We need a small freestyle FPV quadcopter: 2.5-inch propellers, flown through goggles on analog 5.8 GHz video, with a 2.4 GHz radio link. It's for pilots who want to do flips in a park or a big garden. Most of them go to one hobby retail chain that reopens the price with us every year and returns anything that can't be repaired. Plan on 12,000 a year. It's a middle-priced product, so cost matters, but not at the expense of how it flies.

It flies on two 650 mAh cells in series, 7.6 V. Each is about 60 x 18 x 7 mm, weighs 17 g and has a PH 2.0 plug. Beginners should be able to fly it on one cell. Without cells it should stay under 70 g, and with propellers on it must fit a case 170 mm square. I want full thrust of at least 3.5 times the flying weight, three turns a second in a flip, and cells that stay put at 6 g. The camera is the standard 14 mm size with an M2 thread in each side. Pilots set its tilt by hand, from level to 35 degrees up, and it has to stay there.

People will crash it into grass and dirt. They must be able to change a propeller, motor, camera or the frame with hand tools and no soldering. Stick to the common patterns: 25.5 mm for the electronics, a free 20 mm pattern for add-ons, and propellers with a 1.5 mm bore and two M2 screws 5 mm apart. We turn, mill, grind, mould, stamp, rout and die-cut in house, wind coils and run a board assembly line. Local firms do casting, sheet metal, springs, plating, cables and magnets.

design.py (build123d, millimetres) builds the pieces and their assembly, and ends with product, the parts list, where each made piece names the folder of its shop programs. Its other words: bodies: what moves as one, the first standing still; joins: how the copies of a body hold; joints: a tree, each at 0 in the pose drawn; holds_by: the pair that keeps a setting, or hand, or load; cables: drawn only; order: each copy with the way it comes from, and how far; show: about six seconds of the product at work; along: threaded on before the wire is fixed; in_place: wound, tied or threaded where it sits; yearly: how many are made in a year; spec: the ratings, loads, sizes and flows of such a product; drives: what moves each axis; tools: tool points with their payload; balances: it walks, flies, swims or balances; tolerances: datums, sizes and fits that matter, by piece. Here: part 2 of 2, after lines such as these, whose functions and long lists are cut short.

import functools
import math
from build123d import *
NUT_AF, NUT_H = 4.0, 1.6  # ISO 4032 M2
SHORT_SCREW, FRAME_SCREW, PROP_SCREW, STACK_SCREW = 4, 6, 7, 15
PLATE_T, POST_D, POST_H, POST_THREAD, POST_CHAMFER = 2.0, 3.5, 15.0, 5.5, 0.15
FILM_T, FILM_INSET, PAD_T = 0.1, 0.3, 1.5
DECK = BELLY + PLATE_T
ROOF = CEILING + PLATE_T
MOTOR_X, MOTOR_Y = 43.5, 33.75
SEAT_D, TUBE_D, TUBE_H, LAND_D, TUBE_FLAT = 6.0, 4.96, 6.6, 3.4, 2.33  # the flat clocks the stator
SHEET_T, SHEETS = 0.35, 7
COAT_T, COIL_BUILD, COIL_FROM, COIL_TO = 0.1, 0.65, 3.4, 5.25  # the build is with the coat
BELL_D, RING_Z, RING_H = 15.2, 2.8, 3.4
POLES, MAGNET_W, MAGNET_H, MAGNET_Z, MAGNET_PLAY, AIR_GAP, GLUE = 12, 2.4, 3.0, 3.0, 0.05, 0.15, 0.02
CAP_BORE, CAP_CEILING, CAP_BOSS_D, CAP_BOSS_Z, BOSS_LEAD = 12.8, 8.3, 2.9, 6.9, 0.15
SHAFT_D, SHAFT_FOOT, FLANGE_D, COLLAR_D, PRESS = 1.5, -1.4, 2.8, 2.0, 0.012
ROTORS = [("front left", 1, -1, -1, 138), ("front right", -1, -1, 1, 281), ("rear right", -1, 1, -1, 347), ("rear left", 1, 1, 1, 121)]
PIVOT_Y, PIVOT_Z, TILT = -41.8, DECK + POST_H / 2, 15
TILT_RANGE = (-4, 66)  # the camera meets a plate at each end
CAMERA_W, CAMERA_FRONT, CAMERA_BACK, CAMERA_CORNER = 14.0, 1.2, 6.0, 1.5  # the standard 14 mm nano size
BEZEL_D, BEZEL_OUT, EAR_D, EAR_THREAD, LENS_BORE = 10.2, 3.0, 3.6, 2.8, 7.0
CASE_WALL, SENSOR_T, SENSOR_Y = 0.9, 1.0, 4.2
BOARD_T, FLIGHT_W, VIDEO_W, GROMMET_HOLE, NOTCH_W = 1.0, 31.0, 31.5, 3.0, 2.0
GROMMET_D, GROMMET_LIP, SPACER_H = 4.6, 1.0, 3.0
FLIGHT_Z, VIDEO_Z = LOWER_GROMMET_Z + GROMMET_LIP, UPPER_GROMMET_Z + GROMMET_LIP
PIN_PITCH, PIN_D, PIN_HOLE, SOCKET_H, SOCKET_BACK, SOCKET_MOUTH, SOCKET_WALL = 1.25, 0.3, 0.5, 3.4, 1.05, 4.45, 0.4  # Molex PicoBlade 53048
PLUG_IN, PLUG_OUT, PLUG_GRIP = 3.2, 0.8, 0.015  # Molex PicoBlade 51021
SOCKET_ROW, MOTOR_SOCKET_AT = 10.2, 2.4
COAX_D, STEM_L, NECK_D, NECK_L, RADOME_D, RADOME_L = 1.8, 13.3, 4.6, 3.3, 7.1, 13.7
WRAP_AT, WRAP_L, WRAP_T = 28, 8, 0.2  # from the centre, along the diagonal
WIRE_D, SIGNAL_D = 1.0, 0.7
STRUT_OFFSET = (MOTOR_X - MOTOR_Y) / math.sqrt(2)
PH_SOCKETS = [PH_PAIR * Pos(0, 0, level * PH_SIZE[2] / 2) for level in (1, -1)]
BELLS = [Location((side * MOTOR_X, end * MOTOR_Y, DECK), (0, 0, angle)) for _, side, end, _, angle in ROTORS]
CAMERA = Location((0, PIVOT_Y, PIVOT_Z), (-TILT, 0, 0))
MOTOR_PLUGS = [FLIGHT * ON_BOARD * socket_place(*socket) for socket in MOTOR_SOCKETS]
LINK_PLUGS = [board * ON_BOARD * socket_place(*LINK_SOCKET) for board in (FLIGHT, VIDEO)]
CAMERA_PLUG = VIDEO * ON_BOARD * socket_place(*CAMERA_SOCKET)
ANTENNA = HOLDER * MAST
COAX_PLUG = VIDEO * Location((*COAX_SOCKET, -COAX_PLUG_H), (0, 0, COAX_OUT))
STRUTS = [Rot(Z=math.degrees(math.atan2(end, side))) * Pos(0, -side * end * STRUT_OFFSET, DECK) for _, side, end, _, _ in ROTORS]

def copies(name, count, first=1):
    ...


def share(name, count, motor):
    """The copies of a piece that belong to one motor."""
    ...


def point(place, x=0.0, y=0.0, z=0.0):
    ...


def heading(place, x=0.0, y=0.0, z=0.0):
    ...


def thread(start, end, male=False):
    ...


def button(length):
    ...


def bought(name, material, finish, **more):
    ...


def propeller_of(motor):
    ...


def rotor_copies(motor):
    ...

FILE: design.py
def motor_joins(motor):
    base, cap, ring, shaft, coat = (f"{name}-{motor + 1}" for name in ("Motor base", "Bell cap", "Flux ring", "Shaft", "Stator coat"))
    sheets = share("Lamination", SHEETS, motor)
    return [[shaft, cap, "press"], [ring, cap, "glue"], [f"Shaft clip-{motor + 1}", shaft, "snap"],
            *[[upper, lower, "glue"] for lower, upper in zip(sheets, sheets[1:])],
            [coat, sheets[-1], "glue"], [f"Stator winding-{motor + 1}", coat, "tie"],
            *[[sheet, base, "glue"] for sheet in sheets],
            *[[magnet, seat, "glue"] for magnet in share("Rotor magnet", POLES, motor) for seat in (ring, cap)],
            *[[outer, base, "glue"] for outer in share("Bearing outer ring", 2, motor)],
            # The upper inner ring is only a push fit on the journal: its own balls locate it
            [share("Bearing inner ring", 2, motor)[1], shaft, "press"]]


def put(names, way, travel):
    return {"put": names, "from": way, "travel": travel}


UP, DOWN = [0, 0, 1], [0, 0, -1]


def motor_steps(motor):
    n, outer, inner = motor + 1, share("Bearing outer ring", 2, motor), share("Bearing inner ring", 2, motor)
    first, *sheets = share("Lamination", SHEETS, motor)
    # The finished bell is balanced with a dab of putty, which is not drawn
    bell = [{"put": [f"Bell cap-{n}"]}, put([f"Shaft-{n}"], DOWN, 12), put([f"Flux ring-{n}"], DOWN, 10), put(share("Rotor magnet", POLES, motor), DOWN, 10)]
    # The sheets are stacked on a mandrel with the flat of their bore and baked, which sets their varnish; then the stack is coated and wound
    stator = [{"put": [first]}, *[put([sheet], UP, 4) for sheet in sheets],
              {"put": [f"Stator coat-{n}"], "in_place": "poured"}, {"put": [f"Stator winding-{n}"], "in_place": "wound"}]
    whole = [{"put": [f"Motor base-{n}"]}, put([outer[0], inner[0]], DOWN, 5), put([outer[1], inner[1]], UP, 5), put([f"@stator {n}"], UP, 8),
             put([f"@bell {n}"], UP, 12), put([f"Shim-{n}"], DOWN, 4), put([f"Shaft clip-{n}"], heading(BELLS[motor], x=-1), 4)]
    return [{"group": f"bell {n}", "steps": bell}, {"group": f"stator {n}", "steps": stator}, {"group": f"motor {n}", "steps": whole}]


def board_steps(group, board, sockets, grommets, *more):
    return {"group": group, "steps": [{"put": [board]}, put(sockets, UP, 5), put(grommets, UP, 5), *more]}


def wire(d, finish, *stations):
    """Stations are (body, place, point, direction), the last two in the frame of that place."""
    return {"d": d, "finish": finish, "through": [[body, point(place, *at), heading(place, *way)] for body, place, at, way in stations]}


PLUG_BACK = SOCKET_MOUTH + PLUG_OUT
MOTOR_ALONG = (MOTOR_X + MOTOR_Y) / math.sqrt(2)

# The slack loop in a strut's frame: a point of the middle wire, the step to its neighbour, and their direction
WIRE_LOOP = [((19.4, -0.2, 4.8), (0.7, 1.5, -0.1), (-0.1, -0.1, 1)), ((17.7, -0.7, 10.5), (1, -0.1, 0.4), (-0.1, 0.2, 1)),
             ((17.7, 3.4, 13.9), (1, -0.4, -0.2), (0.2, 0.9, -0.1)), ((19.8, 6.9, 10), (0.2, -1, 0.1), (0.1, -0.1, -1))]


def motor_wire(motor, k):
    """Out between two lugs and under the bell, along the strut, up in a loop beside the stack and into the plug."""
    _, side, end, _, _ = ROTORS[motor]
    strut, inward = STRUTS[motor], side * end
    lie, lane, pin = WIRE_D / 2 + 0.03, inward * k * WIRE_D, inward * (STRUT_OFFSET - MOTOR_SOCKET_AT - k * PIN_PITCH)
    return wire(WIRE_D, "black rubber",
                ("frame", strut, (MOTOR_ALONG - COIL_FROM - 0.5, lane - inward * 0.7, 2.4), (-1, 0, -0.3)),
                ("frame", strut, (MOTOR_ALONG - BELL_D / 2, lane - inward * 0.4, 1.3), (-1, inward * 0.1, -0.25)),
                ("frame", strut, (MOTOR_ALONG - 14, lane, lie), (-1, 0, 0)),
                ("frame", strut, (WRAP_AT - WRAP_L / 2, lane, lie), (-1, 0, 0)),
                *[("frame", strut, (x + k * dx, inward * (y + k * dy), z + k * dz), (u, inward * v, w)) for (x, y, z), (dx, dy, dz), (u, v, w) in WIRE_LOOP],
                ("frame", strut, (SOCKET_ROW + PLUG_BACK, pin, FLIGHT_Z + BOARD_T + SOCKET_H / 2 - DECK), (-1, 0, 0)))


def link_wire(k, colour):
    lane, rise = (k - 1.5) * PIN_PITCH, (VIDEO_Z - FLIGHT_Z) / 2
    return wire(SIGNAL_D, colour,
                ("frame", LINK_PLUGS[0], (PLUG_BACK, lane, SOCKET_H / 2), (1, 0, 0)),
                ("frame", LINK_PLUGS[0], (PLUG_BACK + rise, lane, SOCKET_H / 2 + rise), (0, 0, 1)),
                ("frame", LINK_PLUGS[1], (PLUG_BACK, lane, SOCKET_H / 2), (-1, 0, 0)))


def camera_wire(k, colour):
    """It sags behind the camera, with length to spare for the whole tilt."""
    return wire(SIGNAL_D, colour,
                ("frame", CAMERA_PLUG, (PLUG_BACK, k * PIN_PITCH, SOCKET_H / 2), (1, 0, 0)),
                ("frame", Pos(), (7.2 + 0.7 * k, -21.5 - 0.5 * k, 14), (-1, -0.9, -0.2)),
                ("frame", Pos(), (1.2 + 0.9 * k, -24.8 - 0.4 * k, 9.6), (-0.5, -0.3, -1)),
                ("frame", Pos(), (k, -29.5, 5.6), (0, -1, 0)),
                ("camera", CAMERA, (k * PIN_PITCH, SENSOR_Y + SENSOR_T, 1), (0, -1, 0)))


# From the sleeve round the post, in a slack bow through the loop of the motor's wires, and straight into the plug; no bend is under three diameters
COAX = wire(COAX_D, "#dcae96 plastic",
            ("frame", ANTENNA, (0, 0, 0), (0, 0, -1)),
            ("frame", Pos(), (7.3, 24.8, 8.1), (0.44, -1, 0.63)),
            ("frame", Pos(), (15.8, 13.7, 9.3), (0.57, -1, 0.34)),
            ("frame", COAX_PLUG, (4, 0, 0), (-1, 0, 0)),
            ("frame", COAX_PLUG, (0, 0, 0), (-1, 0, 0)))

CAMERA_NAME, ANTENNA_NAME = "14 mm nano FPV camera with M2 brass inserts, analog, 5 V 0.6 W", "5.8 GHz circularly polarised nano antenna with U.FL lead"
LEAD_NAME, STRAP_NAME, BEARING_NAME = "2S battery lead, two PH 2.0 sockets in series, 20 AWG", "hook-and-loop battery strap 10 x 130 with buckle", "ball bearing 681XZZ 1.5 x 4 x 2"
CAMERA_PARTS = ["Camera case-1", "Lens barrel-1", "Lens glass-1", "Camera sensor-1"]

product = {
    "name": "2.5-inch FPV quadcopter",
    "yearly": 12000,
    "balances": True,
    "pieces": {
        "Bottom plate": {"folder": "bottom_plate", "material": "phenolic laminate", "finish": "#26272a plastic"},
        "Top plate": {"folder": "top_plate", "material": "phenolic laminate", "finish": "#26272a plastic"},
        "Bottom facing": {"folder": "bottom_facing", "material": "PET", "finish": "white plastic"},
        "Top facing": {"folder": "top_facing", "material": "PET", "finish": "white plastic"},
        "Battery pad": {"folder": "battery_pad", "material": "rubber EPDM", "finish": "black rubber"},
        "Post": {"folder": "post", "material": "aluminium 6061-T6", "finish": "#1c1c1f anodise",
                 "threads": [thread([0, 0, 0], [0, 0, POST_THREAD]), thread([0, 0, POST_H], [0, 0, POST_H - POST_THREAD])]},
        "Cheek": {"folder": "cheek", "material": "PA6", "finish": "black plastic"},
        "Motor base": {"folder": "motor_base", "material": "aluminium 6061-T6", "finish": "#1c1c1f anodise"},
        "Lamination": {"folder": "lamination", "material": "electrical steel M270-35A", "finish": "steel"},
        "Bell cap": {"folder": "bell_cap", "material": "aluminium 7075-T6", "finish": "#1c1c1f anodise"},
        "Flux ring": {"folder": "flux_ring", "material": "free-cutting steel 11SMnPb30", "finish": "#1c1c1f paint"},
        "Shaft": {"folder": "shaft", "material": "stainless steel 420", "finish": "stainless steel"},
        "Propeller CW": {"folder": "propeller_cw", "material": "PC", "finish": "#f5483c translucent plastic"},
        "Propeller CCW": {"folder": "propeller_ccw", "material": "PC", "finish": "#f5483c translucent plastic"},
        "Antenna holder": {"folder": "antenna_holder", "material": "TPU", "finish": "#e8342c plastic"},
        "Flight board": {"folder": "flight_board", "material": "FR4", "finish": "black plastic"},
        "Video board": {"folder": "video_board", "material": "FR4", "finish": "black plastic"},
        "Stator winding": bought("enamelled copper wire 0.2, class 200, nine coils of 16 turns in delta, 7000 rpm/V, 6 A", "copper", "copper", grams=0.6),
        "Stator coat": bought("insulating epoxy resin powder, class F, fused on 0.1 thick", "epoxy resin", "#3f8f5a plastic", grams=0.04),
        "Rotor magnet": bought("N52H neodymium arc magnet 13.8 x 12.3, 2.4 wide, 3 long", "neodymium", "nickel", grams=0.04),
        "Bearing outer ring": bought(BEARING_NAME, "steel", "steel", grams=0.1),
        "Bearing inner ring": bought(BEARING_NAME, "steel", "steel", grams=0.03),
        "Shim": bought("brass shim washer 1.5 x 2.6 x 0.2", "brass", "brass"),
        "Shaft clip": bought("E-clip DIN 6799 1.2", "spring steel", "blackened steel", flexible=True),
        "Camera case": bought(CAMERA_NAME, "ABS", "#303033 plastic", grams=1.1,
                              threads=[thread([side * CAMERA_W / 2, 0, 0], [side * (CAMERA_W / 2 - EAR_THREAD), 0, 0]) for side in (1, -1)]),
        "Lens barrel": bought(CAMERA_NAME, "aluminium", "black plastic", grams=1.0),
        "Lens glass": bought(CAMERA_NAME, "glass", "#30405c glass", grams=0.01),
        "Camera sensor": bought(CAMERA_NAME, "FR4", "dark green plastic", grams=0.8),
        "Camera screw": button(SHORT_SCREW),
        "Motor screw": button(SHORT_SCREW),
        "Post screw": button(FRAME_SCREW),
        "Propeller screw": button(PROP_SCREW),
        "Stack screw": button(STACK_SCREW),
        "Top screw": bought("countersunk socket screw DIN 7991 M2x6, black zinc, with nylon locking patch", "steel", "blackened steel", threads=[thread([0, 0, -1], [0, 0, -FRAME_SCREW], male=True)]),
        "Stack nut": {"bought": "ISO4032 M2", "finish": "blackened steel"},
        "Top nut": bought("nylon hexagon nut M2", "PA6", "black plastic", threads=[thread([0, 0, 0], [0, 0, NUT_H])]),
        "Spacer": bought("nylon hexagon spacer M2x3, tapped", "PA6", "black plastic", threads=[thread([0, 0, 0], [0, 0, SPACER_H])]),
        "Grommet": bought("silicone damping grommet M2", "silicone", "black rubber"),
        "Motor socket": bought("1.25 mm 3-pin right-angle socket", "PA6", "black plastic", grams=0.12),
        "Motor plug": bought("1.25 mm 3-pin plug", "PA6", "black plastic", grams=0.08),
        "Camera socket": bought("1.25 mm 3-pin right-angle socket", "PA6", "white plastic", grams=0.12),
        "Camera plug": bought("1.25 mm 3-pin plug", "PA6", "white plastic", grams=0.08),
        "Link socket": bought("1.25 mm 4-pin right-angle socket", "PA6", "black plastic", grams=0.15),
        "Link plug": bought("1.25 mm 4-pin plug", "PA6", "black plastic", grams=0.1),
        "Wire wrap": bought("cloth harness tape 8 mm", "fabric", "black fabric"),
        "Antenna stem": bought(ANTENNA_NAME, "copper", "#dcae96 plastic", grams=0.3),
        "Antenna radome": bought(ANTENNA_NAME, "ABS", "#f0303a plastic", grams=0.7),
        "Plus lead": bought(LEAD_NAME, "silicone", "#e0261f plastic", grams=0.4),
        "Minus lead": bought(LEAD_NAME, "silicone", "black rubber", grams=0.4),
        "Series bridge": bought(LEAD_NAME, "silicone", "black rubber", grams=0.05),
        "Lead sleeve": bought(LEAD_NAME, "PVC", "clear", grams=0.06, flexible=True),
        "Cell socket": bought(LEAD_NAME, "PA6", "white plastic", grams=0.25),
        "Cable tie": bought("cable tie 1.8 mm", "PA6", "black plastic", flexible=True),
        "Strap": bought(STRAP_NAME, "fabric", "#34373c fabric", grams=0.9),
        "Buckle": bought(STRAP_NAME, "acetal (POM)", "black plastic", grams=0.4),
    },
    # Only the press fit holds a bell on its shaft, so the ground collar and the cap's bore are both held close
    "tolerances": {"Shaft": {"features": [{"at": [(COLLAR_D + PRESS) / 2, 0, CAP_CEILING], "size": "js5"}]},
                   "Bell cap": {"features": [{"at": [0, 0, CAP_CEILING], "d": COLLAR_D, "size": "H6"}]}},
    "bodies": {"frame": ["Bottom plate-1"],
               **{f"{rotor[0]} rotor": rotor_copies(m) for m, rotor in enumerate(ROTORS)},
               "camera": CAMERA_PARTS + copies("Camera screw", 2)},
    "joins": [
        *[join for m in range(4) for join in motor_joins(m)],
        ["Bottom facing-1", "Bottom plate-1", "glue"], ["Top facing-1", "Top plate-1", "glue"], ["Battery pad-1", "Top facing-1", "glue"],
        ["Cheek-1", "Post-1", "press"], ["Cheek-2", "Post-2", "press"],
        ["Antenna holder-1", "Post-3", "press"], ["Antenna holder-1", "Bottom plate-1", "snap"], ["Antenna stem-1", "Antenna holder-1", "press"],
        *[[socket, "Flight board-1", "solder"] for socket in (*copies("Motor socket", 4), "Link socket-1", "Plus lead-1", "Minus lead-1")],
        *[[socket, "Video board-1", "solder"] for socket in ("Link socket-2", "Camera socket-1")],
        # The plugs are held by their friction ramps
        *[[f"{kind} plug-{k}", f"{kind} socket-{k}", "press"] for kind, count in (("Motor", 4), ("Link", 2), ("Camera", 1)) for k in range(1, count + 1)],
        *[[wrap, "Bottom plate-1", "tie"] for wrap in copies("Wire wrap", 4)],
        ["Plus lead-1", "Cell socket-1", "solder"], ["Minus lead-1", "Cell socket-2", "solder"], *[["Series bridge-1", socket, "solder"] for socket in copies("Cell socket", 2)],
        *[["Cable tie-1", held, "tie"] for held in ("Plus lead-1", "Minus lead-1", "Antenna holder-1", "Bottom plate-1")],
        # The strap only runs through its two slots, and closes on its own hooks and loops
        ["Strap-1", "Top plate-1", "tie"],
    ],
    "joints": [
        *[{"name": f"{name} propeller", "type": "hinge", "on": "frame", "moves": f"{name} rotor", "at": point(BELLS[m], z=TUBE_H / 2), "axis": [0, 0, hand]}
          for m, (name, _, _, hand, _) in enumerate(ROTORS)],
        {"name": "camera tilt", "type": "hinge", "on": "frame", "moves": "camera", "at": point(CAMERA), "axis": [-1, 0, 0],
         "range": [angle - TILT for angle in TILT_RANGE], "holds_by": ["Camera case-1", "Cheek-1"]},
    ],
    # 1.36 mN m an ampere at up to 6 A. The speed is the idle one, 7000 rpm a volt at 7.6 V; under its propeller a motor turns 30,000 rpm and lifts 105 g
    "drives": [{"joint": f"{rotor[0]} propeller", "by": [f"Stator winding-{m + 1}", share("Rotor magnet", POLES, m)[0]], "rated": 0.006, "peak": 0.008, "speed": 319200}
               for m, rotor in enumerate(ROTORS)],
    "tools": [{"on": "Battery pad-1", "at": [0, 0, ROOF + FILM_T + PAD_T], "payload_kg": 0.034}],  # two 650 mAh cells, which the pilot straps on
    # VBAT, 7.6 V from two cells in series, whose pigtails reach the PH 2.0 sockets; 24 A in bursts: four speed controllers of 6 A, each to its motor by three wires and a plug.
    # Cells, plugs and lead have about 0.09 ohm and a motor with its bridge 0.26, so full throttle on all four draws 5.6 A each. The controllers cap a single motor
    # at 30,000 rpm, which is 6 A, and cut out one that stalls; the processor reads the whole current on a shunt in the minus lead, and holds it under 24 A.
    # It also flies on one cell, with a jumper in the second socket: a step-up stage then lifts that to 5.6 V for the step-down converter.
    # 5 V, 1 A from the flight board's step-down converter: video board by the four-wire link (5 V, ground, serial both ways), camera by three wires (5 V, ground, video).
    # 3.3 V from a regulator on each board: processors, gyro, receiver and transmitter. The antenna hangs on the video board's U.FL socket.
    # USB, 5 V and 0.15 A, reaches only the flight board's regulator; a diode keeps it from the 5 V rail and the motors.
    # There are no brakes, encoders, switch or fuse: the radio disarms the motors, the processor watches the cells' voltage, and unplugging the cells isolates them.
    # The coax ends in a U.FL plug and the camera's wires on pads of its sensor board; neither is drawn
    "cables": [
        *[motor_wire(m, k) for m in range(4) for k in (-1, 0, 1)],
        *[link_wire(k, colour) for k, colour in enumerate(("red rubber", "black rubber", "black rubber", "black rubber"))],
        *[camera_wire(k - 1, colour) for k, colour in enumerate(("red rubber", "black rubber", "yellow rubber"))],
        COAX,
    ],
    "order": [
        *[step for m in range(4) for step in motor_steps(m)],
        # The battery lead is bought made up like this
        {"group": "lead", "steps": [{"put": ["Cell socket-1"]}, put(["Cell socket-2"], heading(PH_SOCKETS[1], z=-1), 3),
                                    *[put([name], heading(PH_SOCKETS[0], y=-1), 3) for name in ("Series bridge-1", "Plus lead-1", "Minus lead-1")],
                                    {"put": ["Lead sleeve-1"], "in_place": "threaded"}]},
        board_steps("flight", "Flight board-1", [*copies("Motor socket", 4), "Link socket-1"], copies("Grommet", 4), put(["@lead"], UP, 8)),
        board_steps("video", "Video board-1", ["Link socket-2", "Camera socket-1"], copies("Grommet", 4, 5)),
        {"group": "camera bay", "steps": [{"put": CAMERA_PARTS}, put(["Cheek-1"], [1, 0, 0], 6), put(["Cheek-2"], [-1, 0, 0], 6),
                                          put(["Camera screw-1"], [1, 0, 0], 6), put(["Camera screw-2"], [-1, 0, 0], 6)]},
        # The strap comes with its buckle sewn on
        {"group": "top", "steps": [{"put": ["Top plate-1"]}, put(["Top facing-1"], UP, 5), put(["Battery pad-1"], UP, 5),
                                   {"put": ["Strap-1"], "in_place": "threaded"}, {"put": ["Buckle-1"], "along": "Strap-1"}]},
        {"put": ["Bottom plate-1"]}, put(["Bottom facing-1"], UP, 5),
        put(copies("Stack screw", 4), DOWN, 18), put(copies("Stack nut", 4), UP, 16),
        put(copies("Post", 3), UP, 10), put(copies("Post screw", 3), DOWN, 8),
        *[put([f"@motor {m + 1}"], UP, 10) for m in range(4)], put(copies("Motor screw", 16), DOWN, 6),
        put(["Antenna holder-1"], UP, 18), put(["@flight"], UP, 18), put(copies("Spacer", 4), UP, 12),
        put(["Antenna stem-1", "Antenna radome-1"], heading(ANTENNA, z=1), 8), {"put": ["Cable tie-1"], "in_place": "tied"},
        # The coax has 42 mm free: its plug is snapped on while the video board is held on edge over the stack, and then the board goes down
        put(["@video"], UP, 10), put(copies("Top nut", 4), UP, 6),
        *[put([f"Motor plug-{m + 1}"], heading(place, x=1), 5) for m, place in enumerate(MOTOR_PLUGS)],
        {"put": copies("Wire wrap", 4), "in_place": "wound"},
        put(copies("Link plug", 2), heading(LINK_PLUGS[0], x=1), 5),
        put(["@camera bay"], UP, 20), put(["Camera plug-1"], heading(CAMERA_PLUG, x=1), 5),
        put(["@top"], UP, 15), put(copies("Top screw", 3), UP, 8),
        put([propeller_of(m) for m in range(4)], UP, 12), put(copies("Propeller screw", 8), UP, 9),
    ],
    "show": [
        {"move": {"camera tilt": 18}, "seconds": 0.8}, {"move": {"camera tilt": -12}, "seconds": 0.8}, {"move": {"camera tilt": 8}, "seconds": 0.6},
        {"move": {f"{rotor[0]} propeller": 360 for rotor in ROTORS}, "seconds": 1.2},
        {"move": {f"{rotor[0]} propeller": 2880 for rotor in ROTORS}, "seconds": 3, "steady": True},
    ],
    "spec": {"grams": 62.5, "volts": 7.6, "mates": [["Bottom plate-1", "holes 25.5"], ["Top plate-1", "holes 20"]],
             # Full thrust on fresh cells, and the cells' weight at six g
             "loads": [*[{"on": cap, "newtons": 1.4, "way": UP} for cap in copies("Bell cap", 4)], {"on": "Battery pad-1", "newtons": 2, "way": DOWN}]},
}
